# Micro FPV toothpick quadcopter

## Who and why
Hobby pilots fly freestyle in gardens and parks through analog goggles. Many want a light open-frame craft that arrives built, tuned and easy to repair.

## Targets
- 2.5 inch propellers, 115 mm between diagonal motors.
- 11.1 V three-cell packs, 330 W at full throttle.
- At most 90 g without battery. Full thrust at least five times take-off weight.
- Fits a bag pocket of 175 x 160 x 70 mm with propellers on and battery off.
- Camera tilt of 0 to 40 degrees, set by hand, and it stays put in flight.
- In a nose-on hit the lens must not touch first.
- A 2 m fall onto grass must not break the frame.
- Takes off from flat concrete with nothing hard scraping.
- Analog video on 5.8 GHz at 25 or 200 mW; control on 2.4 GHz.
- Motors stop within 2 s of losing the radio.
- One key fits every screw. Propellers, camera and whatever touches the ground are replaced without soldering.

## Must fit
- Packs of 45 g, 18 x 15 mm in section, with an XT30 plug.
- Standard 14 mm wide cameras with M2 side threads.
- Electronics on the common 25.5 mm square M2 hole pattern.

## Environment
- Outdoors and dry, with dust and cut grass.

## Business
- 300 craft a year.
- Sells at about 250 euros without battery and radio; bought and made parts should stay under 120 euros.
- We are a small multirotor workshop. Two people assemble by hand, so no part may need hand finishing or long machine tending.
- Moulds must be simple and single-cavity.

**Design reasoning**

## What the numbers ask for

I measure x across the craft, y rearwards and z up from the ground.

- **Thrust.** At the mass limit the craft takes off at 90 + 45 = 135 g, or 1.32 N. Five times that is 6.6 N, so each rotor must lift 1.66 N.
- **Crash.** I estimate 93 g, so 138 g (1.35 N) with the pack. If grass gives 40 mm in a 2 m fall, the mean force is 1.35 x 2 / 0.04 = 68 N, and the peak 2 x 68 = 136 N if the grass stiffens evenly. It may all land on one motor. This sizes the frame; flight loads are small beside it.
- **Current.** 330 W at 11.1 V is 30 A, or 7.5 A per motor.

## Fitting a camera between the propellers

The 115 mm diagonal is fixed, but its split is mine. The blades turn between the two decks, so the inner tips must miss everything there.

| Choice | Taken | Alternative | Why it loses |
|---|---|---|---|
| Motor spacing | 92 x 69 mm | Square, 81.3 mm | Inner tips at 40.65 - 31.75 = 8.9 mm from centre leave 1.9 mm beside a 14 mm camera for all that holds it |
| Arm | 4.2 mm strut at 45 degrees plus 3 mm brace | One 7.2 mm strut | A fore-and-aft blow bends it: 136 x 29 / 34.6 = 114 MPa, against about 12 MPa as push and pull in the triangle |
| Frame | Arms and deck in one plate | Four bolted arms | A second plate over the roots, and at least eight more screws |
| Video antenna | Leaning back from the tail | Upright on the top deck | 33.5 + 37.9 = 71.4 mm is too high for the 70 mm pocket |

The chosen spacing leaves 5.5 mm between front and rear tips, and 2.5 mm from a front tip to its standoff.

## Arms that take the fall

The strut is 4.2 x 4 mm, with a section modulus of 4.2 x 4² / 6 = 11.2 mm³. Its root is 41 mm from the motor's axis. Carbon and epoxy sheet of 600 MPa carries about 164 N there by the strut alone, and the brace adds to that. A 2.5 mm plate would stop at 64 N, short even of the mean force, and a 3.5 mm plate at 125 N. Cheaper glass and epoxy, at about 400 MPa, would stop at 109 N. So the bottom deck is 4 mm carbon. The 600 MPa holds only along the weave, so the plate is cut with its weave along the struts.

The top deck and camera plates are 1.5 mm. Two thicknesses of one sheet keep stock and cost down. The parts list carries this sheet under its laminate entry, phenolic, which must be changed to carbon and epoxy before any is ordered.

Four aluminium standoffs hold the decks 22 mm apart. The stack's screws end at z = 28 and the top deck starts at 32, which leaves 4 mm above them.

## Rotors and their margin

At 45,000 rpm a 2.5 x 1.5 inch three-blade propeller should lift 1.9 N and take 9.5 mN m; both are estimates to be tested. A bought 1204 motor of 6500 rpm/V gives 1.47 mN m per ampere. Less 0.5 A at no load, 7.5 A gives 10 mN m, a margin of only 5%. Its rated torque is 5 mN m, so full throttle is for bursts. Hover needs 9.5 x 0.34 / 1.9 = 1.7 mN m. The motor's own two 1.5 x 4 x 2 mm bearings carry the propeller directly.

## A nose that hits before the lens

Two upright plates flank the camera and reach y = -60.4. The lens never passes -55.3 between 0 and 40 degrees, so the plates lead by 5 mm. Their tabs sit in slots in both decks. Their shoulders measure 22.1 mm against the 22 mm standoffs, so the deck screws clamp them.

A silicone insert on each side is pivot bush and friction brake in one. The M2 screw squeezes its 2.35 mm of rubber by 0.35 mm, or 15%. I estimate 17 mN m of friction, to be tested. At the crash's peak of 100 g the 2.5 g camera, even with its mass 5 mm off the pivot, would ask for about 12 mN m.

## Electronics and radio

Four separate motor drives would cost four boards, so one control board carries the processor and all four drives. It is turned 45 degrees, so each edge faces a motor. Silicone grommets isolate its motion sensor; brass eyelets through them limit the squeeze to 0.3 mm at each end. The video board stands above on three spacers. The fourth, front post stops at the control board, which leaves room for the video plug's leads.

Carbon blocks radio, so both antennas sit outside it. The control aerial lies across the tail, behind every plate edge. The video antenna leans back 42 degrees, so it stands nearly upright when the nose drops about 40 degrees in fast flight. One soft holder on the rear standoffs carries both.

## Making 300 a year

Printing the soft parts would tie up machines and people, so they are moulded.

| Piece | Per craft | Material | Process and what it asks |
|---|---|---|---|
| Bottom, top and camera plates | 1, 1, 2 | 3K carbon and epoxy laminate | Routed flat in one set-up; cutter of 1.6 mm or less for the slots and reliefs; the bottom plate lies at 45 degrees on the sheet, so that the weave follows its struts |
| Standoff | 4 | Aluminium 6061-T6 | Turned from 3.5 mm bar, tapped from both ends, anodised |
| Stack spacer | 3 | Acetal | Turned from 4.5 mm rod |
| Foot | 4 | TPU | Injection moulded; 1 degree draft, no slides |
| Antenna holder | 1 | TPU | Injection moulded; one slide and a loose pin |
| Camera insert | 2 | Silicone | Pressed in a mould |
| Battery pad | 1 | EPDM rubber | Pressed; lattice on one face |
| Control and video boards | 1 each | FR4 | Etched, placed, reflowed |

Motors, propellers, camera, receiver, antennas, plug, grommets, eyelets and fasteners are bought.

## Leads that survive a tug

Motor leads lie on the struts under tape and a tie. The ties' heads hang 3.85 mm below the plate, so the feet are 6 mm high and leave 2.15 mm. The battery leads are tied to a tab of the control board ahead of their solder joints. The camera's leads hang in a slack loop. The aerial's coax runs along the lower deck.

## Assembly and repair

1. Motors and feet go on the bottom plate, then stack screws, nuts and standoffs.
2. The antenna holder, receiver and aerial follow.
3. The control board, soldered and tied on the bench, drops onto its studs; the motor leads are soldered from above.
4. Spacers, video board and antenna go on.
5. The camera, already between its plates, drops into the slots. The top deck closes it with four screws.
6. Pad, strap, lead ties and propellers finish the craft.

Two of each motor's screws clamp it hard to the arm and the other two hold the foot. A foot can therefore be changed with the motor in place.

## Check against the brief

| Target | Verdict |
|---|---|
| 2.5 inch, 115 mm | Met: √(92² + 69²) = 115 |
| 11.1 V, 330 W | Met in bursts only: 29.7 A against the plug's 30 A peak and 15 A steady rating; heat to be tested |
| 90 g | Not met on paper: the pieces as drawn come to 89 g, and I allow 4 g for leads and the parts on the boards, 93 g in all; to be weighed, and at least 3 g have to come off |
| Thrust five times weight | 7.6 / 1.35 = 5.6 estimated; to be tested |
| Pocket 175 x 160 x 70 | Met: 155.5 x 139 x 61.5 mm |
| Tilt 0 to 40 degrees | Range met (-31 to 63); hold to be tested |
| Lens not first | Met on a flat obstacle, by 5 mm when level and about 3 mm with the nose 40 degrees down; a twig can pass between the plates. A bar there would cross the picture, so I ask the buyer whether this may stay |
| 2 m fall | Met on paper: 164 N against a peak of 136 N, if the grass stiffens evenly; to be drop-tested |
| No scraping | Met on flat ground, 2.15 mm |
| Video and control radio | Bands provided for; output powers to be tested |
| Stop within 2 s | To be tested; the processor shuts off all four drives |
| One key, no soldering | Met: all 38 screws take 1.3 mm; the camera unplugs |
| Pack, camera, hole pattern | Met: the strap's 20 x 18.5 mm loop takes the 18 x 15 mm pack with 2 mm pad and 1.5 mm deck, and the plug is an XT30; a 14 mm camera sits in the 16.5 mm between its plates on M2 screws; the stack's M2 holes form a 25.5 mm square |
| Arrives tuned | Not shown; the flight settings have to be worked out on a first craft |
| Dry, dusty use | To be tested; boards and motors are open, which saves a cover |
| 120 euros of parts | Not costed, so the parts list has to be priced before release; served by one board for four drives, bought motors and two sheet thicknesses |
| Labour and moulds | Labour isn't shown: the plates' routing has to be timed, and their edges judged as cut. Moulds met without slides but for the antenna holder: its mould needs a slide, and a pin drawn by hand at each shot. The mould must part fore and aft, with standoffs, stem and aerial all held in grooves open that way, which needs neither; their grip has to be tested |

Weak spots that stay open:

- A broken arm means a new bottom plate and a rebuild. The buyer has to say whether that is easy enough to repair; if not, the arms must be bolted on.
- There is no fuse or switch; the plug isolates. I put this to the buyer too, as a no means a fuse in the battery lead.
- The drives may shed 4 x 2 = 8 W at peak current and rely on the propellers' wash, so long full-power runs in still air are ruled out. The drives' temperature has to be measured in bursts; if they overheat even then, the board needs a heat sink.
- A foot screw longer than 6.5 mm can reach the motor's winding, because the soft web gives it no firm seat. Spare feet must come with their own screws, and the manual must name the length.
- The video board's output filter depends on its track lengths, so any new layout must be retuned.

Open points, not yet in the model that follows:

- At least 3 g off the craft, from windows in the bottom plate's spine and from the antenna holder's new shape: holds up release of the craft, as the plate's strength has to be worked out again with the windows.
- Open grooves in the antenna holder: hold up release too, as its mould can't be ordered before.
- Twigs and the lens, repair of a broken arm, and the missing fuse: the buyer's answers hold up release too, as a no means changing the nose, the arms or the battery lead.
- Carbon and epoxy in the parts list: holds up the order of the plates' sheet.

design.py (build123d, millimetres) builds the pieces and their assembly, and ends with product, the parts list, where each made piece names the folder of its shop programs. Its other words: bodies: what moves as one, the first standing still; joins: how the copies of a body hold; joints: a tree, each at 0 in the pose drawn; holds_by: the pair that keeps a setting, or hand, or load; flexible: thin and springy; stops: copies that meet at the end of a range; cables: drawn only; order: each copy with the way it comes from, and how far; show: about six seconds of the product at work; in_place: wound, tied or threaded where it sits; carries: the load of its use; yearly: how many are made in a year; spec: the ratings, loads, sizes and flows of such a product; drives: what moves each axis; tools: tool points with their payload; balances: it walks, flies, swims or balances. Part 1 of 2:

FILE: design.py
"""2.5 inch FPV freestyle quadcopter, 115 mm between motors. The nose points to -y; the craft's left is +x."""

import math

from build123d import *


UP = (Align.CENTER, Align.CENTER, Align.MIN)
DOWN = (Align.CENTER, Align.CENTER, Align.MAX)
SIDES = (-1, 1)

# M2 button head screws, to the form of ISO 7380
M2, M2_PITCH, M2_CLEAR = 2, 0.4, 2.2
HEAD_D, HEAD_H, HEAD_TOP_D, KEY, KEY_DEPTH = 3.5, 1.3, 2.2, 1.3, 0.9
FRAME_SCREW, MOTOR_SCREW, PROP_SCREW, CAMERA_SCREW, STACK_SCREW, SHORT_STACK_SCREW = 7, 6, 7, 5, 22, 16
FOOT_SCREW = 6.5  # stops short of the motor's winding, even with the foot crushed or left off

# Heights
FOOT_H, BOTTOM_T, STANDOFF_H, TOP_T = 6, 4, 22, 1.5
DECK_Z = FOOT_H + BOTTOM_T
ROOF_Z = DECK_Z + STANDOFF_H
TOP_Z = ROOF_Z + TOP_T

# Rotors: quadrant, sense seen from above (1 is anticlockwise), angle of the first blade
MOTOR_X, MOTOR_Y = 46, 34.5
ROTORS = {
    "front right rotor": (-1, -1, 1, -5),
    "front left rotor": (1, -1, -1, 87),
    "rear left rotor": (1, 1, 1, 219),
    "rear right rotor": (-1, 1, -1, 234),
}

# Standoffs
FRONT_POST, REAR_POST = (10, -34.5), (8, 40)
POSTS = [(side * x, y) for x, y in (FRONT_POST, REAR_POST) for side in SIDES]
STANDOFF_D, STANDOFF_CHAMFER = 3.5, 0.3
STANDOFF_THREAD, STANDOFF_BORE, TAP_DRILL = 6, 7.5, 1.6

# Bottom plate
ARM_ROOT, ARM_W, ARM_ANGLE = 12.8, 4.2, 45  # the struts of one side cross at x = ARM_ROOT; the sheet's weave runs along them
ARM_HALF = ARM_W / 2 / math.sin(math.radians(ARM_ANGLE))
BRACE_Y, BRACE_W, SPINE_HALF = 35.3, 3, 10
BRACE_IN, BRACE_OUT = BRACE_Y - BRACE_W / 2, BRACE_Y + BRACE_W / 2
NOSE_Y, NOSE_HALF, TAIL_Y, TAIL_HALF = -49, 12, 42.8, 10.8
LENS_NOTCH_R, LENS_NOTCH_Y = 8, -52.7
HORN_TIP = [(-3.5, 6, 4), (-1.8, 10, 1.5), (2.2, 10, 1.5), (4.6, 4.6, 4), (10, 2.2, 1.5), (10, -1.8, 1.5), (6, -3.5, 3), (2.8, -7, 4)]  # about the motor
SEAT_REACH = 7
ARM_WINDOW = [(SPINE_HALF, 10.5, 4), (SPINE_HALF, 26, 4), (16, BRACE_IN, 4)]
ARM_WINDOW_FOOT = 20.5  # x + y along the window's edge beside the stack
MOTOR_PCD, CLIP_RELIEF_D = 9, 4.5  # motor foot: 4 x M2 on a 9 mm circle
BELLY_WINDOW, WINDOW_R = 12, 2

# Top plate
TOP_EDGE = [(NOSE_HALF, NOSE_Y, 1.5), (12.3, -39, 10), (13.2, -33.5, 3), (10, -29.5, 4), (9.6, -15, 3), (12.6, -11.5, 2), (12.6, -8.5, 2), (8.7, -6.5, 1.5),
            (8.7, 6.5, 1.5), (12.6, 8.5, 2), (12.6, 11.5, 2), (9.6, 15, 3), (TAIL_HALF, TAIL_Y, 2.6), (5.4, TAIL_Y, 2), (4.4, 40, 1.5)]
EAR_PITCH, SMALL_HOLE_D, MOUNT_HOLE = 20, 2, (6, -43.7)
CHEVRONS, CHEVRON_HALF, CHEVRON_ANGLE = [(20, 1.6), (25.2, 2), (30.6, 2.6)], 4.3, 26  # apex and width, fore and aft

# Camera plates
CHEEK_X, CHEEK_T, CHEEK_BACK_Y = 9, 1.5, -36.6
TAB_Y, TAB_L, NOSE_SLOT_Y, SLOT_PLAY, RELIEF_R = -40.3, 4.2, -47.3, 0.1, 0.8
CHEEK_PINCH = 0.05  # each shoulder stands this far past the standoffs' ends, so the decks clamp the plate
CHEEK_NOSE = [(-54.5, FOOT_H, 4), (-59.6, 12.5, 8), (-60.9, 20.5, 16), (-57.8, 28.5, 14), (-52.5, TOP_Z, 5)]
PIVOT_Y, PIVOT_Z, PIVOT_HOLE_D = -45, 23, 8
CHEEK_EYE, CHEEK_EYE_D = (-51.8, 12.7), 4.8

# Camera, 14 mm nano size, and its inserts
CAMERA_W, CAMERA_FRONT, CAMERA_BACK, CAMERA_TILT = 14, 3, 4.5, 15
CAMERA_RANGE = (-46, 48)  # from the tilt as set, to the top plate either way; 0 to 40 degrees up are flown
LENS_D, LENS_FRONT, LENS_RING_D, LENS_RING_L, GLASS_D, GLASS_SAG = 8, 9.5, 10, 2, 6.4, 0.6
CAMERA_THREAD, CAMERA_WALL, SENSOR = 3.5, 1, 5
CAMERA_PLUG, CAMERA_PLUG_Z, CAMERA_PLUG_PITCH = (5, 3.5, 2.4), 4.5, 1.25
INSERT_D, INSERT_FLANGE, INSERT_CUP_D, INSERT_CUP, INSERT_LEAD = 10.6, 1.6, 6, 2, 0.6
INSERT_PRESS, INSERT_SQUEEZE = 0.6, 0.35  # oversize in the plate, and what the screw's head sinks in
INSERT_SPIGOT = CHEEK_X + CHEEK_T / 2 - CAMERA_W / 2

# Feet
FOOT_D, FOOT_RIM, FOOT_SOLE_D, FOOT_WEB, FOOT_POCKET_D = 14.6, 2.4, 7, 1, 4
FOOT_SQUEEZE = 0.25  # what the screws' heads sink into the web
DRAFT = 1  # of the moulded feet and holder
SLOPE = math.tan(math.radians(DRAFT))

# Motor 1204, 9 teeth and 12 poles, from its mounting face up
BASE_H, BASE_HUB_D, LUG_W, TUBE_D = 2, 7.4, 3.4, 5.2
BELL_D, RING_T, RING_Z, RING_H, MOTOR_H = 15.6, 0.6, 2.8, 5.4, 11.2
CAP_RIM, CAP_HUB_D, CAP_T, SPOKES, SPOKE_W = 0.9, 8, 2.4, 6, 1.3
SHAFT_D, SHAFT_STUD, PROP_PITCH = 1.5, 4, 5  # propeller seat: 1.5 mm shaft, 2 x M2 at 5 mm
STATOR_D, STATOR_H, STATOR_Z, TEETH, POLES = 12, 4, 3.6, 9, 12
YOKE_D, TOOTH_W, SHOE_T, SHOE_GAP, AIR_GAP, MAGNET_GAP = 6.6, 1.1, 0.6, 0.9, 0.2, 0.6
COIL_R, COIL_L, COIL_T = 3.5, 1.6, 0.6
BEARING_D, BEARING_H, BEARING_SPLIT_D, BEARING_STEP_D = 4, 2, 2.4, 3.2  # 681X, 1.5 x 4 x 2
SHIM_D, SHIM_T, CLIP_D, CLIP_T, GROOVE_D, CLIP_Z = 2.4, 0.2, 3, 0.3, 1.2, 0.5
BEARING_Z = (CLIP_Z + CLIP_T + SHIM_T, STATOR_Z + STATOR_H - BEARING_H)

# Propeller 2.5 x 1.5 inch; blade rows: radius, y of the leading and the trailing edge, height of the chord's middle, thickness
HUB_D, HUB_H, HUB_DRAFT, BLADES = 9.6, 5, 0.5, 3
HUB_CORE_D, HUB_CORE_DEPTH = 2, 3.5
BLADE_PITCH, ROOT_ANGLE, CAMBER, TRAILING_EDGE = 38, 24, 0.03, 0.15  # near the hub the blade is no steeper than ROOT_ANGLE
BLADE = [
    (3, 3, -2.8, 2.6, 1.4),
    (5.5, 3.5, -4, 2.6, 1.2),
    (8, 3.9, -4.8, 2.6, 1),
    (12, 4.3, -5.1, 2.6, 0.9),
    (17, 4.3, -4.6, 2.6, 0.7),
    (22, 3.7, -3.9, 2.6, 0.6),
    (26.5, 2.5, -3.3, 2.5, 0.5),
    (29.5, 1.1, -3.2, 2.4, 0.4),
    (31, -0.2, -3.2, 2.4, 0.3),
    (31.6, -1.3, -3.1, 2.4, 0.3),
]

# Stack: M2 on a 25.5 mm square, turned by 45 degrees
STACK_PITCH, STACK_TURN = 25.5, 45
STACK_R = STACK_PITCH / math.sqrt(2)
TALL_POSTS, SHORT_POST = [(-STACK_R, 0), (STACK_R, 0), (0, STACK_R)], (0, -STACK_R)
GROMMET_D, GROMMET_NECK_D, GROMMET_FLANGE = 4.6, 3.6, 2.1
GROMMET_SQUEEZE = 0.3  # at each end, set by the eyelet's length
EYELET_D, EYELET_BORE, EYELET_HEAD_D, EYELET_HEAD_T = 2.6, 2.1, 4.2, 0.3  # carries the nut's force through the grommet
SPACER_D, SPACER_H, SPACER_CHAMFER = 4.5, 5, 0.3
NUT_AF, NUT_H, NUT_COLLAR_H, NUT_COLLAR_D = 4, 1.6, 0.6, (3.8, 3.2)  # ISO 10511 M2
GROMMET_Z = DECK_Z + NUT_H  # on an ISO 4032 nut, which makes each stack screw a fixed stud

# Control board, in its own axes: +x faces the rear left motor, +y the rear right one
BOARD_W, BOARD_T = 32.5, 1.6
BOARD_Z = GROMMET_Z + GROMMET_FLANGE
SPACER_Z = BOARD_Z + BOARD_T + GROMMET_FLANGE + EYELET_HEAD_T
BOARD_TAB = [(BOARD_W / 2, 6, 1), (20.5, 8, 1.5), (20.5, 14.8, 2), (26.2, 20.5, 1.5), (20.5, 26.2, 1), (19, 24.7, 1),
             (11, 24.7, 1.5), (9.6, 22.6, 1), (3, 22.6, 1), (3, BOARD_W / 2, 1)]  # carries the capacitor and the battery leads
EDGE_PAD_R, PHASE_PITCH, PHASE_HOLE_D = 14.8, 5.8, 1
PHASE_PADS = (-PHASE_PITCH, 0, PHASE_PITCH)
USB_EDGE_PADS = (-8.2, -PHASE_PITCH, PHASE_PITCH)
BATTERY_PADS, BATTERY_HOLE_D = [(11, 18.7), (13.4, 22.4)], 2  # plus, minus
RELIEF_AT, RELIEF_SLOT = (6.6, 20.4), (3.6, 1.2)  # where the battery leads are tied down, and the tie's slot
CAMERA_PADS, WIRE_HOLE_D = [(-EDGE_PAD_R, y) for y in (-3.6, -2.2, 2.2)], 0.6  # video, 5 V, ground
VIDEO_PADS = [(x, -EDGE_PAD_R) for x in (2.2, 3.6, 7.7, 9.1)]  # 5 V, video, ground, control
RECEIVER_PADS = [(-x, y) for x, y in VIDEO_PADS]  # ground, supply, to and from the receiver

# Capacitor 330 uF 25 V
CAN_D, CAN_L, CAN_Y, LEG_D, LEG_PITCH, LEG_Y, LEG_BEND = 8, 11.5, 25.6, 0.6, 3.5, 23, 1.2
CUSHION, CUSHION_Y, CAN_SINK = (4, 6.5, 1), 29.2, 0.4  # foam tape that holds the can on the board's tab
CAN_Z = BOARD_Z + BOARD_T + CUSHION[2] - CAN_SINK + CAN_D / 2

# Video board
VIDEO_T, VIDEO_EAR_R = 1, 3
VIDEO_Z = SPACER_Z + SPACER_H
VIDEO_EDGE = [(4, -10, 3), (24.5, -0.5, VIDEO_EAR_R), (11, 10, 8)]
VIDEO_TAIL_Y = 23.6
VIDEO_EYES = [((13.5, -2.3), 2.2), ((10.1, -5.1), 1.7)]  # plated holes, on both sides
SH_SOCKET, SH_SOCKET_Y, SH_PLUG, SH_PLUG_OUT, SH_PITCH = (6, 4.2, 2.9), -6.6, (5, 5, 2), 2, 1  # JST SH, 4 poles
UFL_AT, UFL_BASE, UFL_D, UFL_H, UFL_PLUG_D, UFL_PLUG_H, UFL_TAIL = (3.4, 12.4), (2.6, 2.6, 0.4), 2, 1.2, 2.3, 1.8, 3  # U.FL
SHIELD, SHIELD_Y, SHIELD_T, SHIELD_GATE = (20.4, 12, 1.5), 3.5, 0.15, (1.6, 0.4)  # over the radio stages, with a gate for the antenna track
PLUG_GRIP = 0.04

# Receiver, in the bay behind the camera; places are from its middle
RECEIVER, RECEIVER_Y, TAPE_T = (11, 11, 1.6), -28.5, 0.5
RECEIVER_SOCKET_X, RECEIVER_UFL_AT, BIND_BUTTON, BIND_BUTTON_AT = 3, (-3, 2.5), (2.5, 2, 0.7), (-3, -2.5)

# Antenna holder and antennas
SLEEVE_D, WEB_T = 6.2, 2.6
SLEEVE_BORE, SLEEVE_H = STANDOFF_D - 0.3, STANDOFF_H + 0.2  # stretched over the standoffs and squeezed between the decks
SHUT_OFF = 3  # lean of the sleeves' upper face, along which the mould's halves shut on each other
MAST_Y, MAST_Z, MAST_LEAN, MAST_D, MAST_TOP_Z, MAST_ROOT = 43, 29.3, 42, 7.6, 38.5, 8
GUSSET_W, RIB_W, RIB_L = 8, 4, 5.5
STEM_D, STEM_L, COAX_WAY_D = 4, 24.5, 3.2
STEM_GRIP, LEAD_IN = 0.4, 0.5  # the mast stretches over the stem
DOME_D, DOME_H, DOME_R, DOME_NECK_D, DOME_NECK_H = 14.8, 12.2, 2.2, 6.6, 1.2
DOME_SEAM_H, SEAM_R = 3.2, 0.2
DOME_WALL, ELEMENT_D, ELEMENT_H = 0.7, 11, 6
AERIAL_Y, AERIAL_Z, AERIAL_L, AERIAL_D, AERIAL_TIP_D, AERIAL_TIP_L = 50.4, 13.2, 55, 2.2, 3, 6
AERIAL_HUB_D, AERIAL_HUB_L, CLIP_OUTER_D, CLIP_BORE, CLIP_L, CLIP_MOUTH, TUNNEL = 3.8, 18, 6.8, 3.5, 15, 3, (3.2, 4.2)
TAIL_POCKET, TAIL_POCKET_H, TAIL_POCKET_AT = (5.4, 3), 5, (4.5, 44.2)  # cored out from below

# Battery pad and strap
PAD_T, PAD_Y = 2, 0.5  # thick enough to keep the pack off the screws' heads
PAD_EDGE = [(2.2, -13.6, 2), (5, -15.8, 1), (5.6, -20.6, 1), (9.4, -20.6, 1), (8.6, 0, 20), (9.6, 20.6, 1), (5.6, 20.6, 1), (5, 15.8, 1), (2.2, 13.6, 2)]
PAD_WINDOW, LATTICE_PITCH, LATTICE_CELL, LATTICE_DEPTH = (5.4, 17), 1.6, 1.1, 0.4
STRAP_W, STRAP_T, STRAP_LOOP, STRAP_R, STRAP_LEAN = 8, 0.8, (20, 18.5), 1.5, 50  # as set for a pack of 18 x 15

# XT30 plug, face at its origin
PLUG_AT, PLUG_PITCH, PLUG_ROLL = (-19.5, -14.5, 52), 52, -58
XT_W, XT_H, XT_L, XT_WALL, XT_DEPTH, XT_PIN_D, XT_PIN_PITCH = 10.2, 5.2, 12, 0.6, 6, 2, 5
BOOT_T, BOOT_L, BOOT_STEP, BOOT_END = 0.4, 18, 1.5, (8.2, 3.4)

# Leads
PHASE_WIRE, SIGNAL_WIRE, BATTERY_WIRE, COAX = 0.9, 0.7, 2.2, 1.1
WRAP_FROM, WRAP_L, WRAP_T, WRAP_ROOM = 18.5, 19, 0.25, 1.1  # along the strut
SHRINK_AT, SHRINK_WAY, SHRINK_D, SHRINK_BORE, SHRINK_L = (-7.4, -18, 17.1), (0.15, -1, 0), 2.4, 1.8, 7  # sleeve on the camera's leads
TIE_AT, TIE_W, TIE_T, TIE_HEAD = 22.6, 2.5, 1, (4.7, 5, 3.6)


def outline(corners):
    """A face through (x, y, corner radius)."""
    with BuildSketch(mode=Mode.PRIVATE) as sketch:
        with BuildLine():
            Polyline(*[(x, y) for x, y, _ in corners], close=True)
        make_face()
        for x, y, radius in corners:
            if radius:
                fillet(sketch.vertices().sort_by_distance((x, y, 0))[0], radius)
    face = sketch.face()
    return face if face.normal_at().Z > 0 else -face


def both_sides(half):
    return half + [(-x, y, radius) for x, y, radius in reversed(half)]


def fore_and_aft(rear):
    return [(x, -y, radius) for x, y, radius in reversed(rear)] + rear


def nose_cuts():
    """The lens notch and the slots that take the camera plates, alike in both decks."""
    width = CHEEK_T + SLOT_PLAY
    length = TAB_L + SLOT_PLAY - math.sqrt(width**2 - CHEEK_T**2)  # the round ends locate the tab's corners
    with BuildSketch(mode=Mode.PRIVATE) as cuts:
        with Locations((0, LENS_NOTCH_Y)):
            Circle(LENS_NOTCH_R)
        with Locations(*[(side * CHEEK_X, y) for side in SIDES for y in (TAB_Y, NOSE_SLOT_Y - TAB_L / 2)]):
            SlotCenterToCenter(length, width, rotation=90)
    return cuts.sketch


def motor_holes():
    return [(sx * MOTOR_X + dx * MOTOR_PCD / 2, sy * MOTOR_Y + dy * MOTOR_PCD / 2) for sx, sy, *_ in ROTORS.values() for dx, dy in ((1, 0), (0, 1), (-1, 0), (0, -1))]


def make_bottom_plate():
    outer, inner = ARM_ROOT + ARM_HALF, ARM_ROOT - ARM_HALF
    arm = [(21.2, 1.4, 2.5), (outer + 3.8, 3.8, 1.2), (outer + MOTOR_Y - SEAT_REACH, MOTOR_Y - SEAT_REACH, 2.5),
           *[(MOTOR_X + x, MOTOR_Y + y, radius) for x, y, radius in reversed(HORN_TIP)], (MOTOR_X - SEAT_REACH, BRACE_OUT, 2.5)]
    edge = [(NOSE_HALF, NOSE_Y, 1.5), (NOSE_HALF, -BRACE_OUT, 3), *fore_and_aft(arm), (TAIL_HALF, BRACE_OUT, 3), (TAIL_HALF, TAIL_Y, 2.6)]
    window = [*ARM_WINDOW, (inner + BRACE_IN, BRACE_IN, 2.5), ((ARM_WINDOW_FOOT + inner) / 2, (ARM_WINDOW_FOOT - inner) / 2, 2.5)]
    with BuildPart() as plate:
        with BuildSketch():
            add(outline(both_sides(edge)))
            for sx, sy, *_ in ROTORS.values():
                add(outline([(sx * x, sy * y, radius) for x, y, radius in window]), mode=Mode.SUBTRACT)
                with Locations((sx * MOTOR_X, sy * MOTOR_Y)):
                    Circle(CLIP_RELIEF_D / 2, mode=Mode.SUBTRACT)
            add(nose_cuts(), mode=Mode.SUBTRACT)
            RectangleRounded(BELLY_WINDOW, BELLY_WINDOW, WINDOW_R, rotation=STACK_TURN, mode=Mode.SUBTRACT)
        extrude(amount=BOTTOM_T)
        with Locations(*motor_holes(), *POSTS, *TALL_POSTS, SHORT_POST):
            Hole(M2_CLEAR / 2)
    return plate.part


def make_top_plate():
    rise = CHEVRON_HALF * math.tan(math.radians(CHEVRON_ANGLE))
    with BuildPart() as plate:
        with BuildSketch():
            add(outline(both_sides(TOP_EDGE)))
            add(nose_cuts(), mode=Mode.SUBTRACT)
            for apex, width in CHEVRONS:
                for end in SIDES:
                    for side in SIDES:
                        with Locations((side * CHEVRON_HALF / 2, end * (apex + rise / 2))):
                            SlotCenterToCenter(math.hypot(CHEVRON_HALF, rise), width, rotation=side * end * CHEVRON_ANGLE, mode=Mode.SUBTRACT)
        extrude(amount=TOP_T)
        with Locations(*POSTS):
            Hole(M2_CLEAR / 2)
        with GridLocations(EAR_PITCH, EAR_PITCH, 2, 2):
            Hole(SMALL_HOLE_D / 2)
        with Locations(*[(side * MOUNT_HOLE[0], MOUNT_HOLE[1]) for side in SIDES]):
            Hole(SMALL_HOLE_D / 2)
    return plate.part


def make_camera_plate():
    """Lies flat: its x and y are the craft's y and z."""
    back, front = TAB_Y + TAB_L / 2, TAB_Y - TAB_L / 2
    low, high = DECK_Z - CHEEK_PINCH, ROOF_Z + CHEEK_PINCH
    lower, upper = ([(CHEEK_BACK_Y, root + relief, 0), (back, root + relief, RELIEF_R), (back, tip, 0), (front, tip, 0), (front, root, 0), (NOSE_SLOT_Y, root, 0), (NOSE_SLOT_Y, tip, 0)]
                    for root, tip, relief in ((low, FOOT_H, RELIEF_R), (high, TOP_Z, -RELIEF_R)))
    with BuildPart() as plate:
        with BuildSketch():
            add(outline(lower + CHEEK_NOSE + upper[::-1]))
            with Locations(*[(y, z) for y in (front - RELIEF_R, NOSE_SLOT_Y + RELIEF_R) for z in (low, high)]):
                Circle(RELIEF_R, mode=Mode.SUBTRACT)  # room for the cutter at the tabs' roots
        extrude(amount=CHEEK_T)
        with Locations((PIVOT_Y, PIVOT_Z)):
            Hole(PIVOT_HOLE_D / 2)
        with Locations(CHEEK_EYE):
            Hole(CHEEK_EYE_D / 2)
    return plate.part


def make_standoff():
    with BuildPart() as standoff:
        Cylinder(STANDOFF_D / 2, STANDOFF_H, align=UP)
        chamfer(standoff.edges().filter_by(GeomType.CIRCLE), STANDOFF_CHAMFER)
        with Locations(Location((0, 0, STANDOFF_H)), Location((0, 0, 0), (180, 0, 0))):
            Hole(M2 / 2, STANDOFF_THREAD)
            Hole(TAP_DRILL / 2, STANDOFF_BORE)
    return standoff.part


def make_stack_spacer():
    with BuildPart() as spacer:
        Cylinder(SPACER_D / 2, SPACER_H, align=UP)
        chamfer(spacer.edges().filter_by(GeomType.CIRCLE), SPACER_CHAMFER)
        Hole(M2_CLEAR / 2)
    return spacer.part


def make_foot():
    """Two screws hold it by its web; the other two pass through and clamp the motor hard to the arm."""
    rim_foot = FOOT_D / 2 - FOOT_RIM * SLOPE
    with BuildPart() as foot:
        with BuildSketch(Plane.XZ):
            add(outline([(0, 0, 0), (FOOT_SOLE_D / 2, 0, 1.5), (rim_foot, FOOT_H - FOOT_RIM, 0.8), (FOOT_D / 2, FOOT_H, 0), (0, FOOT_H, 0)]))
        revolve()
        with BuildSketch(Plane.XY.offset(FOOT_H - FOOT_WEB)):
            with PolarLocations(MOTOR_PCD / 2 + FOOT_POCKET_D / 2, 4):
                SlotCenterToCenter(FOOT_POCKET_D, FOOT_POCKET_D)
        extrude(amount=-FOOT_H, taper=-DRAFT, mode=Mode.SUBTRACT)
        with GridLocations(MOTOR_PCD, 0, 2, 1):
            Hole(M2_CLEAR / 2)
        with GridLocations(0, MOTOR_PCD, 1, 2):
            Hole(HEAD_D / 2 + 0.1)
    return foot.part


def mast_plane(floor=0):
    """Its z runs up the video antenna, from the stem's lower end."""
    lean = math.radians(MAST_LEAN)
    return Plane((0, MAST_Y, MAST_Z - floor), x_dir=(1, 0, 0), z_dir=(0, math.sin(lean), math.cos(lean)))


def holder_top():
    """The sleeves' upper face, which rises to the rear; the top plate presses it flat."""
    return Plane((0, REAR_POST[1], SLEEVE_H), x_dir=(1, 0, 0), z_dir=(0, -math.tan(math.radians(SHUT_OFF)), 1))


def holder_hollows():
    """What is cored from below: the sleeves' bores, the way for the receiver's coax, the pockets in the tail."""
    post_x, post_y = REAR_POST
    with BuildPart(mode=Mode.PRIVATE) as hollows:
        with Locations((-post_x, post_y), (post_x, post_y)):
            Cylinder(SLEEVE_BORE / 2, SLEEVE_H + 1, align=UP)
            Cone(SLEEVE_BORE / 2 + LEAD_IN, SLEEVE_BORE / 2, LEAD_IN, align=UP)
        with BuildSketch():
            with Locations((0, AERIAL_Y)):
                Rectangle(TUNNEL[0], AERIAL_Y - post_y + WEB_T, align=(Align.CENTER, Align.MAX))
        extrude(amount=TUNNEL[1], taper=DRAFT)
        with BuildSketch():
            with Locations(*[(side * TAIL_POCKET_AT[0], TAIL_POCKET_AT[1]) for side in SIDES]):
                SlotOverall(*TAIL_POCKET, rotation=90)
        extrude(amount=TAIL_POCKET_H, taper=DRAFT)
    return hollows.part


def mast_hollow():
    """The stem's seat, and the way for its coax below it."""
    with BuildPart(mode=Mode.PRIVATE) as hollow:
        with Locations(mast_plane(DECK_Z)):
            Cylinder((STEM_D - STEM_GRIP) / 2, STEM_L, align=UP)
            Cylinder(COAX_WAY_D / 2, MAST_ROOT + 1, align=DOWN)
    return hollow.part


def make_antenna_holder():
    """Soft: it grips the standoffs, the stem and the aerial by stretching, and lets the mast fold in a crash."""
    post_x, post_y = REAR_POST
    clip, mast = (AERIAL_Y, AERIAL_Z - DECK_Z), mast_plane(DECK_Z)
    root = mast.origin + mast.z_dir * (post_y - MAST_Y) / mast.z_dir.Y
    behind = Plane((0, post_y, 0), x_dir=(-1, 0, 0), z_dir=(0, 1, 0))
    with BuildPart(mode=Mode.PRIVATE) as post:
        with Locations(mast.offset(-MAST_ROOT)):
            Cylinder(MAST_D / 2, STEM_L + MAST_ROOT, align=UP)
        split(bisect_by=Plane.XY.offset(MAST_TOP_Z - DECK_Z), keep=Keep.BOTTOM)
        split(bisect_by=behind)
    with BuildPart(mode=Mode.PRIVATE) as tail:
        with BuildSketch(Plane.YZ):
            end, high = AERIAL_Y + CLIP_OUTER_D / 2, clip[1] + CLIP_OUTER_D / 2
            add(outline([(post_y, 0, 0), (end, 0, 0), (end, high, CLIP_OUTER_D / 2), (post_y, high + (end - post_y) * SLOPE, 0)]))
        extrude(amount=CLIP_L, both=True)
        with BuildSketch():
            with Locations((0, post_y)):
                Trapezoid(CLIP_L, CLIP_L, 90 - DRAFT, align=(Align.CENTER, Align.MIN))
        extrude(amount=SLEEVE_H, mode=Mode.INTERSECT)
    with BuildPart() as holder:
        with BuildSketch(Plane(root, x_dir=(1, 0, 0), z_dir=-mast.y_dir)):  # gusset, from the mast's axis forward
            Rectangle(GUSSET_W, STEM_L, align=(Align.CENTER, Align.MIN))
        extrude(amount=MAST_D, taper=2 * DRAFT)
        split(bisect_by=behind)
        with BuildSketch():
            with Locations((0, post_y)):
                Rectangle(2 * post_x, WEB_T)
                with GridLocations(2 * post_x, 0, 2, 1):
                    Circle(SLEEVE_D / 2)
        extrude(amount=SLEEVE_H + 1)
        split(bisect_by=holder_top(), keep=Keep.BOTTOM)
        with BuildSketch() as rib:
            with Locations((0, post_y)):
                Trapezoid(RIB_W, RIB_L, 90 - DRAFT, align=(Align.CENTER, Align.MIN))
            fillet(rib.vertices().group_by(Axis.Y)[-1], 1.5)
        extrude(amount=mast.origin.Z - 1)
        add(post.part)
        add(tail.part)
        with BuildSketch(Plane.YZ):
            with Locations(clip):
                Circle(CLIP_BORE / 2)
                Rectangle(CLIP_OUTER_D, CLIP_MOUTH, align=(Align.MIN, Align.CENTER))
            with Locations((clip[0] + CLIP_OUTER_D / 2 + 1, clip[1])):
                Rectangle(AERIAL_HUB_D + 0.6, AERIAL_HUB_D + 0.6, rotation=45)  # lead-in
        extrude(amount=CLIP_L, both=True, mode=Mode.SUBTRACT)
        add(holder_hollows(), mode=Mode.SUBTRACT)
        add(mast_hollow(), mode=Mode.SUBTRACT)
    return holder.part


def make_camera_insert():
    """The flange lies on z = 0, the spigot passes down through the camera plate."""
    bore, spigot, floor = M2 / 2 + 0.05, (PIVOT_HOLE_D + INSERT_PRESS) / 2, INSERT_FLANGE - INSERT_CUP
    with BuildPart() as insert:
        with BuildSketch(Plane.XZ):
            add(outline([(bore, -INSERT_SPIGOT, 0), (spigot - INSERT_LEAD, -INSERT_SPIGOT, 0), (spigot, INSERT_LEAD - INSERT_SPIGOT, 0), (spigot, 0, 0), (INSERT_D / 2, 0, 0),
                         (INSERT_D / 2, INSERT_FLANGE, 1), (INSERT_CUP_D / 2 + 0.3, INSERT_FLANGE, 0.6), (INSERT_CUP_D / 2 - 0.3, floor, 0.5), (bore, floor, 0)]))
        revolve()
    return insert.part


def make_battery_pad():
    with BuildPart() as pad:
        with BuildSketch() as shape:
            add(outline(both_sides(PAD_EDGE)))
            RectangleRounded(*PAD_WINDOW, 2, mode=Mode.SUBTRACT)
        extrude(amount=PAD_T)
        face, step, reach = shape.face(), LATTICE_PITCH / math.sqrt(2), LATTICE_CELL / math.sqrt(2) + 0.3
        cells = [(i * step, j * step) for i in range(-8, 9) for j in range(-18, 19) if (i + j) % 2]
        cells = [(x, y) for x, y in cells if all(face.is_inside((x + dx, y + dy, 0)) for dx, dy in ((reach, 0), (-reach, 0), (0, reach), (0, -reach)))]
        with BuildSketch(Plane.XY.offset(PAD_T)):
            with Locations(*cells):
                Rectangle(LATTICE_CELL, LATTICE_CELL, rotation=45)
        extrude(amount=-LATTICE_DEPTH, mode=Mode.SUBTRACT)
    return pad.part


def turned(x, y, degrees):
    a = math.radians(degrees)
    return x * math.cos(a) - y * math.sin(a), x * math.sin(a) + y * math.cos(a)


def phase_pads(edge):
    """The three motor pads on an edge of the control board; edge 0 also has the USB socket."""
    return [turned(EDGE_PAD_R, along, 90 * edge) for along in (PHASE_PADS if edge else USB_EDGE_PADS)]


def capacitor_pads():
    return [turned(side * LEG_PITCH / 2, LEG_Y, -STACK_TURN) for side in SIDES]


def make_control_board():
    half, radius = BOARD_W / 2, (BOARD_W - STACK_PITCH) / 2
    with BuildPart() as board:
        with BuildSketch():
            add(outline([(-half, half, radius), (-half, -half, radius), (half, -half, radius), *BOARD_TAB]))
            with Locations((RELIEF_AT[0], RELIEF_AT[1] - BATTERY_WIRE - RELIEF_SLOT[1] / 2)):
                SlotOverall(*RELIEF_SLOT, mode=Mode.SUBTRACT)
        extrude(amount=BOARD_T)
        with GridLocations(STACK_PITCH, STACK_PITCH, 2, 2):
            Hole(GROMMET_NECK_D / 2)
        for places, d in (([pad for edge in range(4) for pad in phase_pads(edge)], PHASE_HOLE_D), (BATTERY_PADS, BATTERY_HOLE_D), (CAMERA_PADS + VIDEO_PADS + RECEIVER_PADS, WIRE_HOLE_D), (capacitor_pads(), LEG_D + 0.2)):
            with Locations(*places):
                Hole(d / 2)
    return board.part


def make_video_board():
    edge = both_sides(VIDEO_EDGE)
    edge.insert(len(VIDEO_EDGE), (0, VIDEO_TAIL_Y, VIDEO_EAR_R))
    with BuildPart() as board:
        with BuildSketch():
            add(outline(edge))
        extrude(amount=VIDEO_T)
        with Locations(*TALL_POSTS):
            Hole(M2_CLEAR / 2)
        for (x, y), d in VIDEO_EYES:
            with Locations((x, y), (-x, y)):
                Hole(d / 2)
    return board.part


# Bought pieces


def tube(outer, inner, height):
    with BuildPart() as ring:
        Cylinder(outer / 2, height, align=UP)
        Hole(inner / 2)
    return ring.part


def aerofoil(row, hand):
    """A cambered blade section of the NACA four-digit kind, in the plane of its radius."""
    radius, lead, trail, height, thickness = row
    slope = min(BLADE_PITCH / (2 * math.pi * radius), math.tan(math.radians(ROOT_ANGLE)))
    nose = Vector(radius, hand * lead, height + slope * (lead - trail) / 2)
    chord = Vector(0, hand * (trail - lead), slope * (trail - lead))
    up = Vector(0, -hand * slope, 1).normalized()

    def skin(u):
        """u runs from -1 at the trailing edge below, round the nose, to 1 above."""
        x = u * u
        half = 5 * thickness * (0.297 * abs(u) - 0.126 * x - 0.352 * x**2 + 0.284 * x**3 - 0.103 * x**4) + TRAILING_EDGE / 2 * x
        return nose + chord * x + up * (4 * CAMBER * chord.length * x * (1 - x) + math.copysign(half, u))

    steps = [k / 6 for k in range(-6, 7)]
    return Wire([Edge.make_spline([skin(u) for u in steps], parameters=steps), Edge.make_line(skin(1), skin(-1))])


def make_propeller(hand):
    """hand: 1 lifts when it turns anticlockwise seen from above, -1 is its mirror image."""
    blade = Solid.make_loft([aerofoil(row, hand) for row in BLADE])
    with BuildPart() as propeller:
        with BuildSketch():
            Circle(HUB_D / 2)
        extrude(amount=HUB_H, taper=HUB_DRAFT)
        with PolarLocations(0, BLADES):
            add(blade)
        Hole(SHAFT_D / 2)
        with GridLocations(0, PROP_PITCH, 1, 2):
            Hole(M2_CLEAR / 2)
        with GridLocations(PROP_PITCH + 0.4, 0, 2, 1):
            Cone(HUB_CORE_D / 2, HUB_CORE_D / 2 - 0.1, HUB_CORE_DEPTH, align=UP, mode=Mode.SUBTRACT)
    return propeller.part


def make_screw(length):
    with BuildPart() as screw:
        with BuildSketch(Plane.XZ):
            with BuildLine():
                Polyline((HEAD_TOP_D / 2, HEAD_H), (0, HEAD_H), (0, -length), (M2 / 2 - 0.2, -length), (M2 / 2, 0.2 - length), (M2 / 2, 0), (HEAD_D / 2, 0), (HEAD_D / 2, 0.3))
                RadiusArc((HEAD_D / 2, 0.3), (HEAD_TOP_D / 2, HEAD_H), -HEAD_H)
            make_face()
        revolve()
        with BuildSketch(Plane.XY.offset(HEAD_H)):
            RegularPolygon(KEY / 2, 6, major_radius=False)
        extrude(amount=-KEY_DEPTH, mode=Mode.SUBTRACT)
    return screw.part


def make_nut(collar=True):
    with BuildPart() as nut:
        with BuildSketch():
            RegularPolygon(NUT_AF / 2, 6, major_radius=False)
        extrude(amount=NUT_H)
        with BuildSketch(Plane.XZ):
            Polygon((M2 / 2, 0), (NUT_AF / 2, 0), (NUT_AF / 2 + NUT_H / 2, NUT_H / 2), (NUT_AF / 2, NUT_H), (M2 / 2, NUT_H), align=None)
        revolve(mode=Mode.INTERSECT)
        if collar:
            with Locations((0, 0, NUT_H)):
                Cone(NUT_COLLAR_D[0] / 2, NUT_COLLAR_D[1] / 2, NUT_COLLAR_H, align=UP)
        Hole(M2 / 2)
    return nut.part


def make_grommet():
    with BuildPart() as grommet:
        with Locations((0, 0, -GROMMET_SQUEEZE)):
            Cylinder(GROMMET_D / 2, BOARD_T + 2 * (GROMMET_FLANGE + GROMMET_SQUEEZE), align=UP)
        fillet(grommet.edges().filter_by(GeomType.CIRCLE), 0.6)
        with BuildSketch(Plane.XY.offset(GROMMET_FLANGE)):
            Circle(GROMMET_D)
            Circle(GROMMET_NECK_D / 2, mode=Mode.SUBTRACT)
        extrude(amount=BOARD_T, mode=Mode.SUBTRACT)
        Hole(EYELET_D / 2)
    return grommet.part


def make_eyelet():
    length = SPACER_Z - GROMMET_Z
    with BuildPart() as eyelet:
        Cylinder(EYELET_D / 2, length, align=UP)
        with Locations((0, 0, length)):
            Cylinder(EYELET_HEAD_D / 2, EYELET_HEAD_T, align=DOWN)
        Hole(EYELET_BORE / 2)
    return eyelet.part


def make_motor_base():
    with BuildPart() as base:
        with BuildSketch():
            Circle(BASE_HUB_D / 2)
            with PolarLocations(0, 2, angular_range=180):
                SlotCenterToCenter(MOTOR_PCD, LUG_W)
        extrude(amount=BASE_H)
        Cylinder(TUBE_D / 2, STATOR_Z + STATOR_H, align=UP)
        Cylinder(YOKE_D / 2 - 0.3, STATOR_Z, align=UP)
        Hole(BEARING_STEP_D / 2)
        Cylinder(BEARING_D / 2, BEARING_Z[0] + BEARING_H, align=UP, mode=Mode.SUBTRACT)
        with Locations((0, 0, BEARING_Z[1])):
            Cylinder(BEARING_D / 2, BEARING_H, align=UP, mode=Mode.SUBTRACT)
        with PolarLocations(MOTOR_PCD / 2, 4):
            Hole(M2 / 2)
    return base.part


def make_motor_stator():
    with BuildPart() as stator:
        with BuildSketch(Plane.XY.offset(STATOR_Z)):
            Circle(STATOR_D / 2)
            Circle(STATOR_D / 2 - SHOE_T, mode=Mode.SUBTRACT)
            with PolarLocations(STATOR_D / 2, TEETH, 180 / TEETH):
                Rectangle(4 * SHOE_T, SHOE_GAP, mode=Mode.SUBTRACT)
            with PolarLocations(0, TEETH):
                Rectangle(STATOR_D / 2 - SHOE_T / 2, TOOTH_W, align=(Align.MIN, Align.CENTER))
            Circle(YOKE_D / 2)
            Circle(TUBE_D / 2, mode=Mode.SUBTRACT)
        extrude(amount=STATOR_H)
    return stator.part


def make_motor_winding():
    with BuildPart(mode=Mode.PRIVATE) as coil:
        with BuildSketch(Plane.YZ.offset(COIL_R)):
            with Locations((0, STATOR_Z + STATOR_H / 2)):
                RectangleRounded(TOOTH_W + 2 * COIL_T, STATOR_H + 2.6 * COIL_T, 1.5 * COIL_T)
                Rectangle(TOOTH_W, STATOR_H, mode=Mode.SUBTRACT)
        extrude(amount=COIL_L)
    with BuildPart() as winding:
        with PolarLocations(0, TEETH):
            add(coil.part)
        with BuildSketch(Plane.XY.offset(STATOR_Z - COIL_T)):  # the wires that link the coils
            Circle(COIL_R + COIL_T)
            Circle(COIL_R - 0.2, mode=Mode.SUBTRACT)
        extrude(amount=COIL_T / 2)
    return winding.part


def make_motor_magnet():
    with BuildPart() as magnet:
        with BuildSketch(Plane.XZ):
            with Locations((STATOR_D / 2 + AIR_GAP, STATOR_Z)):
                Rectangle((BELL_D - STATOR_D) / 2 - RING_T - AIR_GAP, STATOR_H, align=Align.MIN)
        revolve(revolution_arc=360 / POLES - math.degrees(2 * MAGNET_GAP / STATOR_D))
    return magnet.part


def make_motor_cap():
    low, rim, hub = RING_Z + RING_H, BELL_D / 2, CAP_HUB_D / 2
    under, bearing = MOTOR_H - CAP_T, BEARING_Z[1] + BEARING_H
    with BuildPart() as cap:
        with BuildSketch(Plane.XZ):
            add(outline([(SHAFT_D / 2, bearing, 0), (SHIM_D / 2, bearing, 0), (SHIM_D / 2, under, 0), (hub, under, 0), (hub + 0.6, under + 0.8, 0), (rim - 1.3, low + 0.5, 0),
                         (rim - 1.3, low - 0.5, 0), (rim - RING_T, low - 0.5, 0), (rim - RING_T, low, 0), (rim, low, 0), (rim, low + CAP_RIM + 0.3, 0.9), (hub, MOTOR_H - 0.2, 0), (hub, MOTOR_H, 0), (SHAFT_D / 2, MOTOR_H, 0)]))
        revolve()
        with BuildSketch(Plane.XY.offset(low)) as windows:
            Circle(rim - CAP_RIM)
            Circle(hub + 0.2, mode=Mode.SUBTRACT)
            with PolarLocations(rim / 2, SPOKES, 90):
                Rectangle(rim, SPOKE_W, mode=Mode.SUBTRACT)
            fillet(windows.vertices(), 0.6)
        extrude(amount=MOTOR_H, mode=Mode.SUBTRACT)
        with GridLocations(0, PROP_PITCH, 1, 2):
            Hole(M2 / 2)
    return cap.part


def make_motor_shaft():
    with BuildPart() as shaft:
        with Locations((0, 0, CLIP_Z - CLIP_T)):
            Cylinder(SHAFT_D / 2, MOTOR_H + SHAFT_STUD - CLIP_Z + CLIP_T, align=UP)
        chamfer(shaft.edges().sort_by(Axis.Z)[-1], 0.3)
        with BuildSketch(Plane.XY.offset(CLIP_Z)):
            Circle(SHAFT_D)
            Circle(GROOVE_D / 2, mode=Mode.SUBTRACT)
        extrude(amount=CLIP_T, mode=Mode.SUBTRACT)
    return shaft.part


def make_motor_clip():
    with BuildPart() as clip:
        with BuildSketch():
            Circle(CLIP_D / 2)
            Circle(GROOVE_D / 2, mode=Mode.SUBTRACT)
            Rectangle(CLIP_D, 0.8 * GROOVE_D, align=(Align.MIN, Align.CENTER), mode=Mode.SUBTRACT)
        extrude(amount=CLIP_T)
    return clip.part


def make_camera():
    """The pivot is its x axis, the lens looks along -y."""
    with BuildPart() as camera:
        with BuildSketch(Plane.XZ.offset(-CAMERA_BACK)):
            RectangleRounded(CAMERA_W, CAMERA_W, 1.5)
        extrude(amount=CAMERA_BACK + CAMERA_FRONT)
        chamfer(camera.faces().sort_by(Axis.Y)[0].edges(), 0.8)
        with BuildSketch(Plane.XZ.offset(CAMERA_FRONT)):
            Circle(LENS_RING_D / 2)
            with PolarLocations(LENS_RING_D / 2, 18):
                Circle(0.3, mode=Mode.SUBTRACT)
        extrude(amount=LENS_RING_L)
        with Locations(Plane.XZ):
            Cylinder(LENS_D / 2, LENS_FRONT, align=UP)
        chamfer(camera.faces().sort_by(Axis.Y)[0].edges(), 0.3)
        with Locations(Plane.XZ.offset(-CAMERA_BACK + CAMERA_WALL)):
            Cylinder(SENSOR / 2, CAMERA_BACK + LENS_FRONT, align=UP, mode=Mode.SUBTRACT)
            Box(CAMERA_W - 2 * CAMERA_WALL, CAMERA_W - 2 * CAMERA_WALL, 2 * CAMERA_WALL, align=UP, mode=Mode.SUBTRACT)
        with Locations(Plane.XZ.offset(LENS_FRONT)):
            Hole(GLASS_D / 2, 2)
        with Locations(*[Plane((side * CAMERA_W / 2, 0, 0), z_dir=(side, 0, 0)) for side in SIDES]):
            Hole(M2 / 2, CAMERA_THREAD)
    return camera.part


def make_camera_sensor():
    with BuildPart() as sensor:
        with Locations(Plane.XZ.offset(-CAMERA_BACK + CAMERA_WALL)):
            Box(CAMERA_W - 2 * CAMERA_WALL, CAMERA_W - 2 * CAMERA_WALL, CAMERA_WALL, align=UP)
            Box(SENSOR, SENSOR, 1.6 * CAMERA_WALL, align=UP)
    return sensor.part


def make_camera_lens():
    with BuildPart() as lens:
        with BuildSketch():
            with BuildLine():
                Polyline((GLASS_D / 2, GLASS_SAG - LENS_FRONT), (GLASS_D / 2, 2 - LENS_FRONT), (SENSOR / 2, 2 - LENS_FRONT), (SENSOR / 2, -CAMERA_WALL), (0, -CAMERA_WALL), (0, -LENS_FRONT))
                TangentArc((0, -LENS_FRONT), (GLASS_D / 2, GLASS_SAG - LENS_FRONT), tangent=(1, 0))
            make_face()
        revolve(axis=Axis.Y)
    return lens.part


def make_camera_plug():
    with BuildPart() as plug:
        with Locations((0, CAMERA_BACK, CAMERA_PLUG_Z)):
            Box(*CAMERA_PLUG, align=(Align.CENTER, Align.MIN, Align.CENTER))
        chamfer(plug.edges().filter_by(Axis.Y).group_by(Axis.Z)[0], 0.4)  # key
    return plug.part


def make_video_socket():
    with BuildPart() as socket:
        Box(*SH_SOCKET, align=UP)
        with Locations((0, -SH_SOCKET[1] / 2 - SH_PLUG_OUT, SH_SOCKET[2] / 2)):
            add(make_video_plug(SH_PLUG[0] - PLUG_GRIP), mode=Mode.SUBTRACT)
    return socket.part


def make_video_plug(width=SH_PLUG[0]):
    with BuildPart(mode=Mode.PRIVATE) as plug:
        Box(width, *SH_PLUG[1:], align=(Align.CENTER, Align.MIN, Align.CENTER))
        chamfer(plug.edges().filter_by(Axis.Y).group_by(Axis.Z)[-1], 0.4)  # key
    return plug.part


def make_coax_socket():
    with BuildPart() as socket:
        Box(*UFL_BASE, align=UP)
        Cylinder(UFL_D / 2, UFL_H, align=UP)
    return socket.part


def make_coax_plug():
    with BuildPart() as plug:
        Cylinder(UFL_PLUG_D / 2, UFL_PLUG_H, align=UP)
        with Locations((0, 0, UFL_PLUG_H)):
            Box(COAX + 0.3, UFL_TAIL, COAX + 0.2, align=(Align.CENTER, Align.MIN, Align.MAX))
        Cylinder((UFL_D - PLUG_GRIP) / 2, UFL_H - UFL_BASE[2], align=UP, mode=Mode.SUBTRACT)
    return plug.part


def make_shield():
    with BuildPart() as shield:
        Box(*SHIELD, align=UP)
        fillet(shield.edges().filter_by_position(Axis.Z, 0, SHIELD[2], inclusive=(False, True)), 2 * SHIELD_T)
        Box(SHIELD[0] - 2 * SHIELD_T, SHIELD[1] - 2 * SHIELD_T, SHIELD[2] - SHIELD_T, align=UP, mode=Mode.SUBTRACT)
        with Locations((UFL_AT[0], SHIELD[1] / 2)):
            Box(SHIELD_GATE[0], 4 * SHIELD_T, SHIELD_GATE[1], align=UP, mode=Mode.SUBTRACT)
    return shield.part


def make_capacitor():
    """Drawn in the craft's axes, its legs bent down into the control board."""
    with BuildPart() as can:
        with Locations(Plane((0, CAN_Y, CAN_Z), z_dir=(0, 1, 0))):
            Cylinder(CAN_D / 2, CAN_L, align=UP)
            fillet(can.edges().filter_by(GeomType.CIRCLE), 0.6)
        with Locations(Plane((0, CAN_Y + 1.8, CAN_Z), z_dir=(0, 1, 0))):
            Torus(CAN_D / 2 + 0.3, 0.7, mode=Mode.SUBTRACT)
        for side in SIDES:
            x = side * LEG_PITCH / 2
            with BuildLine() as leg:
                FilletPolyline((x, LEG_Y, BOARD_Z - 0.5), (x, LEG_Y, CAN_Z), (x, CAN_Y + 1, CAN_Z), radius=LEG_BEND)
            with BuildSketch(Plane((x, LEG_Y, BOARD_Z - 0.5))):
                Circle(LEG_D / 2)
            sweep(path=leg.line)
    return can.part


def make_receiver():
    with BuildPart() as receiver:
        Box(*RECEIVER, align=UP)
        fillet(receiver.edges().filter_by(Axis.Y), 0.4)
        with Locations((*BIND_BUTTON_AT, RECEIVER[2])):
            Box(*BIND_BUTTON, align=UP)
    return receiver.part


def make_receiver_tape():
    with BuildPart() as tape:
        Box(RECEIVER[0] - 2, RECEIVER[1] - 1, TAPE_T, align=UP)
    return tape.part


def make_cushion():
    with BuildPart() as cushion:
        Box(*CUSHION, align=UP)
    return cushion.part


def make_aerial():
    with BuildPart() as aerial:
        with Locations(Plane.YZ):
            Cylinder(AERIAL_D / 2, AERIAL_L - AERIAL_TIP_L)
            Cylinder(AERIAL_HUB_D / 2, AERIAL_HUB_L)
        with Locations(*[Plane.YZ.offset(side * (AERIAL_L - AERIAL_TIP_L) / 2) for side in SIDES]):
            Cylinder(AERIAL_TIP_D / 2, AERIAL_TIP_L)
        fillet([edge for end in (0, -1) for edge in aerial.faces().sort_by(Axis.X)[end].edges()], 1.2)
    return aerial.part


def make_antenna_stem():
    with BuildPart() as stem:
        Cylinder(STEM_D / 2, STEM_L + DOME_NECK_H + DOME_WALL, align=UP)
        chamfer(stem.edges().sort_by(Axis.Z)[0], 0.3)
    return stem.part


def make_antenna_dome():
    with BuildPart() as dome:
        with Locations((0, 0, DOME_NECK_H)):
            Cylinder(DOME_D / 2, DOME_H, align=UP)
        fillet(dome.edges().filter_by(GeomType.CIRCLE), DOME_R)
        Cylinder(DOME_NECK_D / 2, DOME_NECK_H, align=UP)
        with BuildSketch(Plane.XZ):
            low, high, inner = DOME_NECK_H + DOME_WALL, DOME_NECK_H + DOME_H - DOME_WALL, DOME_D / 2 - DOME_WALL
            add(outline([(0, 0, 0), (STEM_D / 2, 0, 0), (STEM_D / 2, low, 0), (inner, low, DOME_R - DOME_WALL), (inner, high, DOME_R - DOME_WALL), (0, high, 0)]))
        revolve(mode=Mode.SUBTRACT)
        with Locations((0, 0, DOME_NECK_H + DOME_SEAM_H)):
            Torus(DOME_D / 2, SEAM_R, mode=Mode.SUBTRACT)  # where the cap meets its base
    return dome.part

def make_antenna_element():
    with BuildPart() as element:
        Cylinder(COAX, ELEMENT_H + 2, align=UP)
        with Locations((0, 0, 2), (0, 0, ELEMENT_H + 2)):
            Cylinder(ELEMENT_D / 2, 0.4)
    return element.part


def xt30_section(width, height):
    """Square at the plus end, rounded at the minus end."""
    return outline([(width / 2, -height / 2, 0.6), (width / 2, height / 2, 0.6), (-width / 2, height / 2, 0.42 * height), (-width / 2, -height / 2, 0.42 * height)])


def make_battery_plug():
    with BuildPart() as plug:
        extrude(xt30_section(XT_W, XT_H), -XT_L)
        extrude(xt30_section(XT_W - 2 * XT_WALL, XT_H - 2 * XT_WALL), -XT_DEPTH, mode=Mode.SUBTRACT)
        with GridLocations(XT_PIN_PITCH, 0, 2, 1):
            Hole(XT_PIN_D / 2)
    return plug.part


def make_plug_pin():
    with BuildPart() as pin:
        with Locations((0, 0, -1)):
            Cylinder(XT_PIN_D / 2, XT_L + 2, align=DOWN)
        fillet(pin.edges().sort_by(Axis.Z)[-1], 0.5)
        with PolarLocations(0, 2, angular_range=180):
            Box(XT_PIN_D, 0.25, XT_DEPTH - 1.5, align=DOWN, mode=Mode.SUBTRACT)
    return pin.part


def make_plug_boot():
    outer, neck = xt30_section(XT_W + 2 * BOOT_T, XT_H + 2 * BOOT_T), Pos(0, 0, -XT_L - BOOT_STEP) * xt30_section(*BOOT_END)
    with BuildPart() as boot:
        extrude(Pos(0, 0, -BOOT_T) * outer, BOOT_T - XT_L)
        loft([Pos(0, 0, -XT_L) * outer, neck])
        extrude(neck, XT_L + BOOT_STEP - BOOT_L)
        extrude(xt30_section(XT_W, XT_H), -XT_L, mode=Mode.SUBTRACT)
        with GridLocations(XT_PIN_PITCH, 0, 2, 1):
            Hole(BATTERY_WIRE / 2 + 0.05)
    return boot.part


def make_strap():
    with BuildPart() as strap:
        with BuildSketch(Plane.XZ):
            with Locations((0, STRAP_LOOP[1] / 2)):
                RectangleRounded(*[side + 2 * STRAP_T for side in STRAP_LOOP], STRAP_R + STRAP_T)
                RectangleRounded(*STRAP_LOOP, STRAP_R, mode=Mode.SUBTRACT)
        extrude(amount=STRAP_W / 2, both=True)
    return strap.part


def bundle_section(grow):
    """Round a strut and the three leads on it; y = 0 is the strut's upper face."""
    half, low, high = ARM_W / 2 + grow, -BOTTOM_T - grow, WRAP_ROOM + grow
    return outline(both_sides([(half, low, grow), (half, high, 0.9 + grow)]))


def relief_section(grow):
    """Round the board's tab and the two battery leads on it; y = 0 is the board's upper face."""
    half = BATTERY_WIRE + grow
    return outline(both_sides([(half, -BOARD_T - grow, grow), (half, BATTERY_WIRE + grow, 0.9 + grow)]))


def make_wrap():
    with BuildPart() as wrap:
        with BuildSketch(Plane.YZ):
            add(bundle_section(WRAP_T))
            add(bundle_section(0), mode=Mode.SUBTRACT)
        extrude(amount=WRAP_L)
    return wrap.part


def tie_head():
    """Hangs under z = 0, the strap running along y; the tail stands in its slot, cut flush."""
    with BuildPart(mode=Mode.PRIVATE) as head:
        Box(*TIE_HEAD, align=DOWN)
        fillet(head.edges(), 0.5)
        Box(TIE_W + 0.6, 2 * TIE_T, TIE_HEAD[2], align=DOWN, mode=Mode.SUBTRACT)
        Box(TIE_W, TIE_T, TIE_HEAD[2], align=(Align.CENTER, Align.MIN, Align.MAX))
    return head.part


def make_tie():
    with BuildPart() as tie:
        with Locations((0, 0, -BOTTOM_T - WRAP_T)):
            add(tie_head())
        with BuildSketch(Plane.YZ):
            add(bundle_section(WRAP_T + TIE_T))
            add(bundle_section(WRAP_T), mode=Mode.SUBTRACT)
        extrude(amount=TIE_W / 2, both=True)
    return tie.part


def make_relief_tie():
    """Drawn tight; its head lies beyond the tab's edge."""
    with BuildPart() as tie:
        with Locations(Plane((0, BATTERY_WIRE + TIE_T / 4, (BATTERY_WIRE - BOARD_T) / 2), x_dir=(1, 0, 0), z_dir=(0, -1, 0))):
            add(tie_head())
        with BuildSketch(Plane.YZ):
            add(relief_section(TIE_T))
            add(relief_section(0), mode=Mode.SUBTRACT)
        extrude(amount=TIE_W / 2, both=True)
    return tie.part


# Places
FLIP = Rot(180, 0, 0)
SEATS = [Pos(sx * MOTOR_X, sy * MOTOR_Y, DECK_Z) for sx, sy, *_ in ROTORS.values()]
BELLS = [seat * Rot(0, 0, angle) for seat, (*_, angle) in zip(SEATS, ROTORS.values())]
STRUTS = [Pos(sx * ARM_ROOT, 0, DECK_Z) * Rot(0, 0, math.degrees(math.atan2(sy, sx))) for sx, sy, *_ in ROTORS.values()]
BOARD = Pos(0, 0, BOARD_Z) * Rot(0, 0, STACK_TURN)
CAMERA = Pos(0, PIVOT_Y, PIVOT_Z) * Rot(-CAMERA_TILT, 0, 0)
INSERTS = [Pos(side * (CHEEK_X + CHEEK_T / 2), PIVOT_Y, PIVOT_Z) * Rot(0, side * 90, 0) for side in SIDES]
MAST = Location(mast_plane())
PLUG = Pos(PLUG_AT) * Rot(PLUG_PITCH, 0, 0) * Rot(0, 0, PLUG_ROLL)
VIDEO_PLUG = Pos(0, SH_SOCKET_Y - SH_SOCKET[1] / 2 - SH_PLUG_OUT, VIDEO_Z + VIDEO_T + SH_SOCKET[2] / 2)
STRAP_DROP = STRAP_W / 2 * math.sin(math.radians(STRAP_LEAN))  # empty, it leans forward between the top plate's ears
STRAP = Pos(0, (STRAP_DROP + TOP_T / 2) * math.tan(math.radians(STRAP_LEAN)), ROOF_Z - STRAP_DROP) * Rot(STRAP_LEAN, 0, 0)
RELIEF_TIE = BOARD * Pos(*RELIEF_AT, BOARD_T)
SHRINK = Location(Plane(SHRINK_AT, x_dir=(0, 0, 1), z_dir=SHRINK_WAY))
COAX_PLUG = Pos(*UFL_AT, VIDEO_Z + VIDEO_T + UFL_BASE[2])
RECEIVER_TOP = Pos(0, RECEIVER_Y, DECK_Z + TAPE_T + RECEIVER[2])
RECEIVER_SOCKET = RECEIVER_TOP * Pos(RECEIVER_SOCKET_X, 0) * Rot(0, 0, 90)
RECEIVER_PLUG = RECEIVER_SOCKET * Pos(0, -SH_SOCKET[1] / 2 - SH_PLUG_OUT, SH_SOCKET[2] / 2)
AERIAL_PLUG = RECEIVER_TOP * Pos(*RECEIVER_UFL_AT, UFL_BASE[2])

if __name__ == "__main__":
    camera_plate, standoff, spacer, foot, insert = make_camera_plate(), make_standoff(), make_stack_spacer(), make_foot(), make_camera_insert()
    ccw, cw = make_propeller(1), make_propeller(-1)
    frame_screw, motor_screw, foot_screw, prop_screw, camera_screw, stack_screw = map(make_screw, (FRAME_SCREW, MOTOR_SCREW, FOOT_SCREW, PROP_SCREW, CAMERA_SCREW, STACK_SCREW))
    base, stator, winding, magnet, cap, shaft, clip = make_motor_base(), make_motor_stator(), make_motor_winding(), make_motor_magnet(), make_motor_cap(), make_motor_shaft(), make_motor_clip()
    flux_ring, shim = tube(BELL_D, BELL_D - 2 * RING_T, RING_H), tube(SHIM_D, SHAFT_D, SHIM_T)
    outer_ring, inner_ring = tube(BEARING_D, BEARING_SPLIT_D + 0.08, BEARING_H), tube(BEARING_SPLIT_D, SHAFT_D, BEARING_H)
    nut, grommet, pin, wrap, tie = make_nut(), make_grommet(), make_plug_pin(), make_wrap(), make_tie()
    stud_nut, eyelet = make_nut(collar=False), make_eyelet()
    assembly = Compound(children=[
        Pos(0, 0, FOOT_H) * make_bottom_plate(),  # Bottom plate-1
        Pos(0, 0, ROOF_Z) * make_top_plate(),  # Top plate-1
        *[Location(Plane.YZ.offset(side * CHEEK_X - CHEEK_T / 2)) * camera_plate for side in SIDES],  # Camera plate
        *[Pos(x, y, DECK_Z) * standoff for x, y in POSTS],  # Standoff
        *[Pos(x, y, FOOT_H) * FLIP * frame_screw for x, y in POSTS],  # Frame screw
        *[Pos(x, y, TOP_Z) * frame_screw for x, y in POSTS],  # Frame screw
        *[seat * Pos(0, 0, -DECK_Z) * foot for seat in SEATS],  # Foot
        *[Pos(x, y, FOOT_H - FOOT_WEB + FOOT_SQUEEZE) * FLIP * foot_screw for x, y in motor_holes()[0::2]],  # Motor screw
        *[Pos(x, y, FOOT_H) * FLIP * motor_screw for x, y in motor_holes()[1::2]],  # Short motor screw
        *[seat * base for seat in SEATS],  # Motor base
        *[seat * stator for seat in SEATS],  # Motor stator
        *[seat * winding for seat in SEATS],  # Motor winding
        *[seat * Pos(0, 0, z) * outer_ring for seat in SEATS for z in BEARING_Z],  # Motor bearing outer ring
        *[bell * Pos(0, 0, z) * inner_ring for bell in BELLS for z in BEARING_Z],  # Motor bearing inner ring
        *[bell * shaft for bell in BELLS],  # Motor shaft
        *[bell * Pos(0, 0, CLIP_Z + CLIP_T) * shim for bell in BELLS],  # Motor shim
        *[bell * Pos(0, 0, CLIP_Z) * clip for bell in BELLS],  # Motor clip
        *[bell * cap for bell in BELLS],  # Motor cap
        *[bell * Pos(0, 0, RING_Z) * flux_ring for bell in BELLS],  # Motor flux ring
        *[bell * Rot(0, 0, 360 * k / POLES) * magnet for bell in BELLS for k in range(POLES)],  # Motor magnet
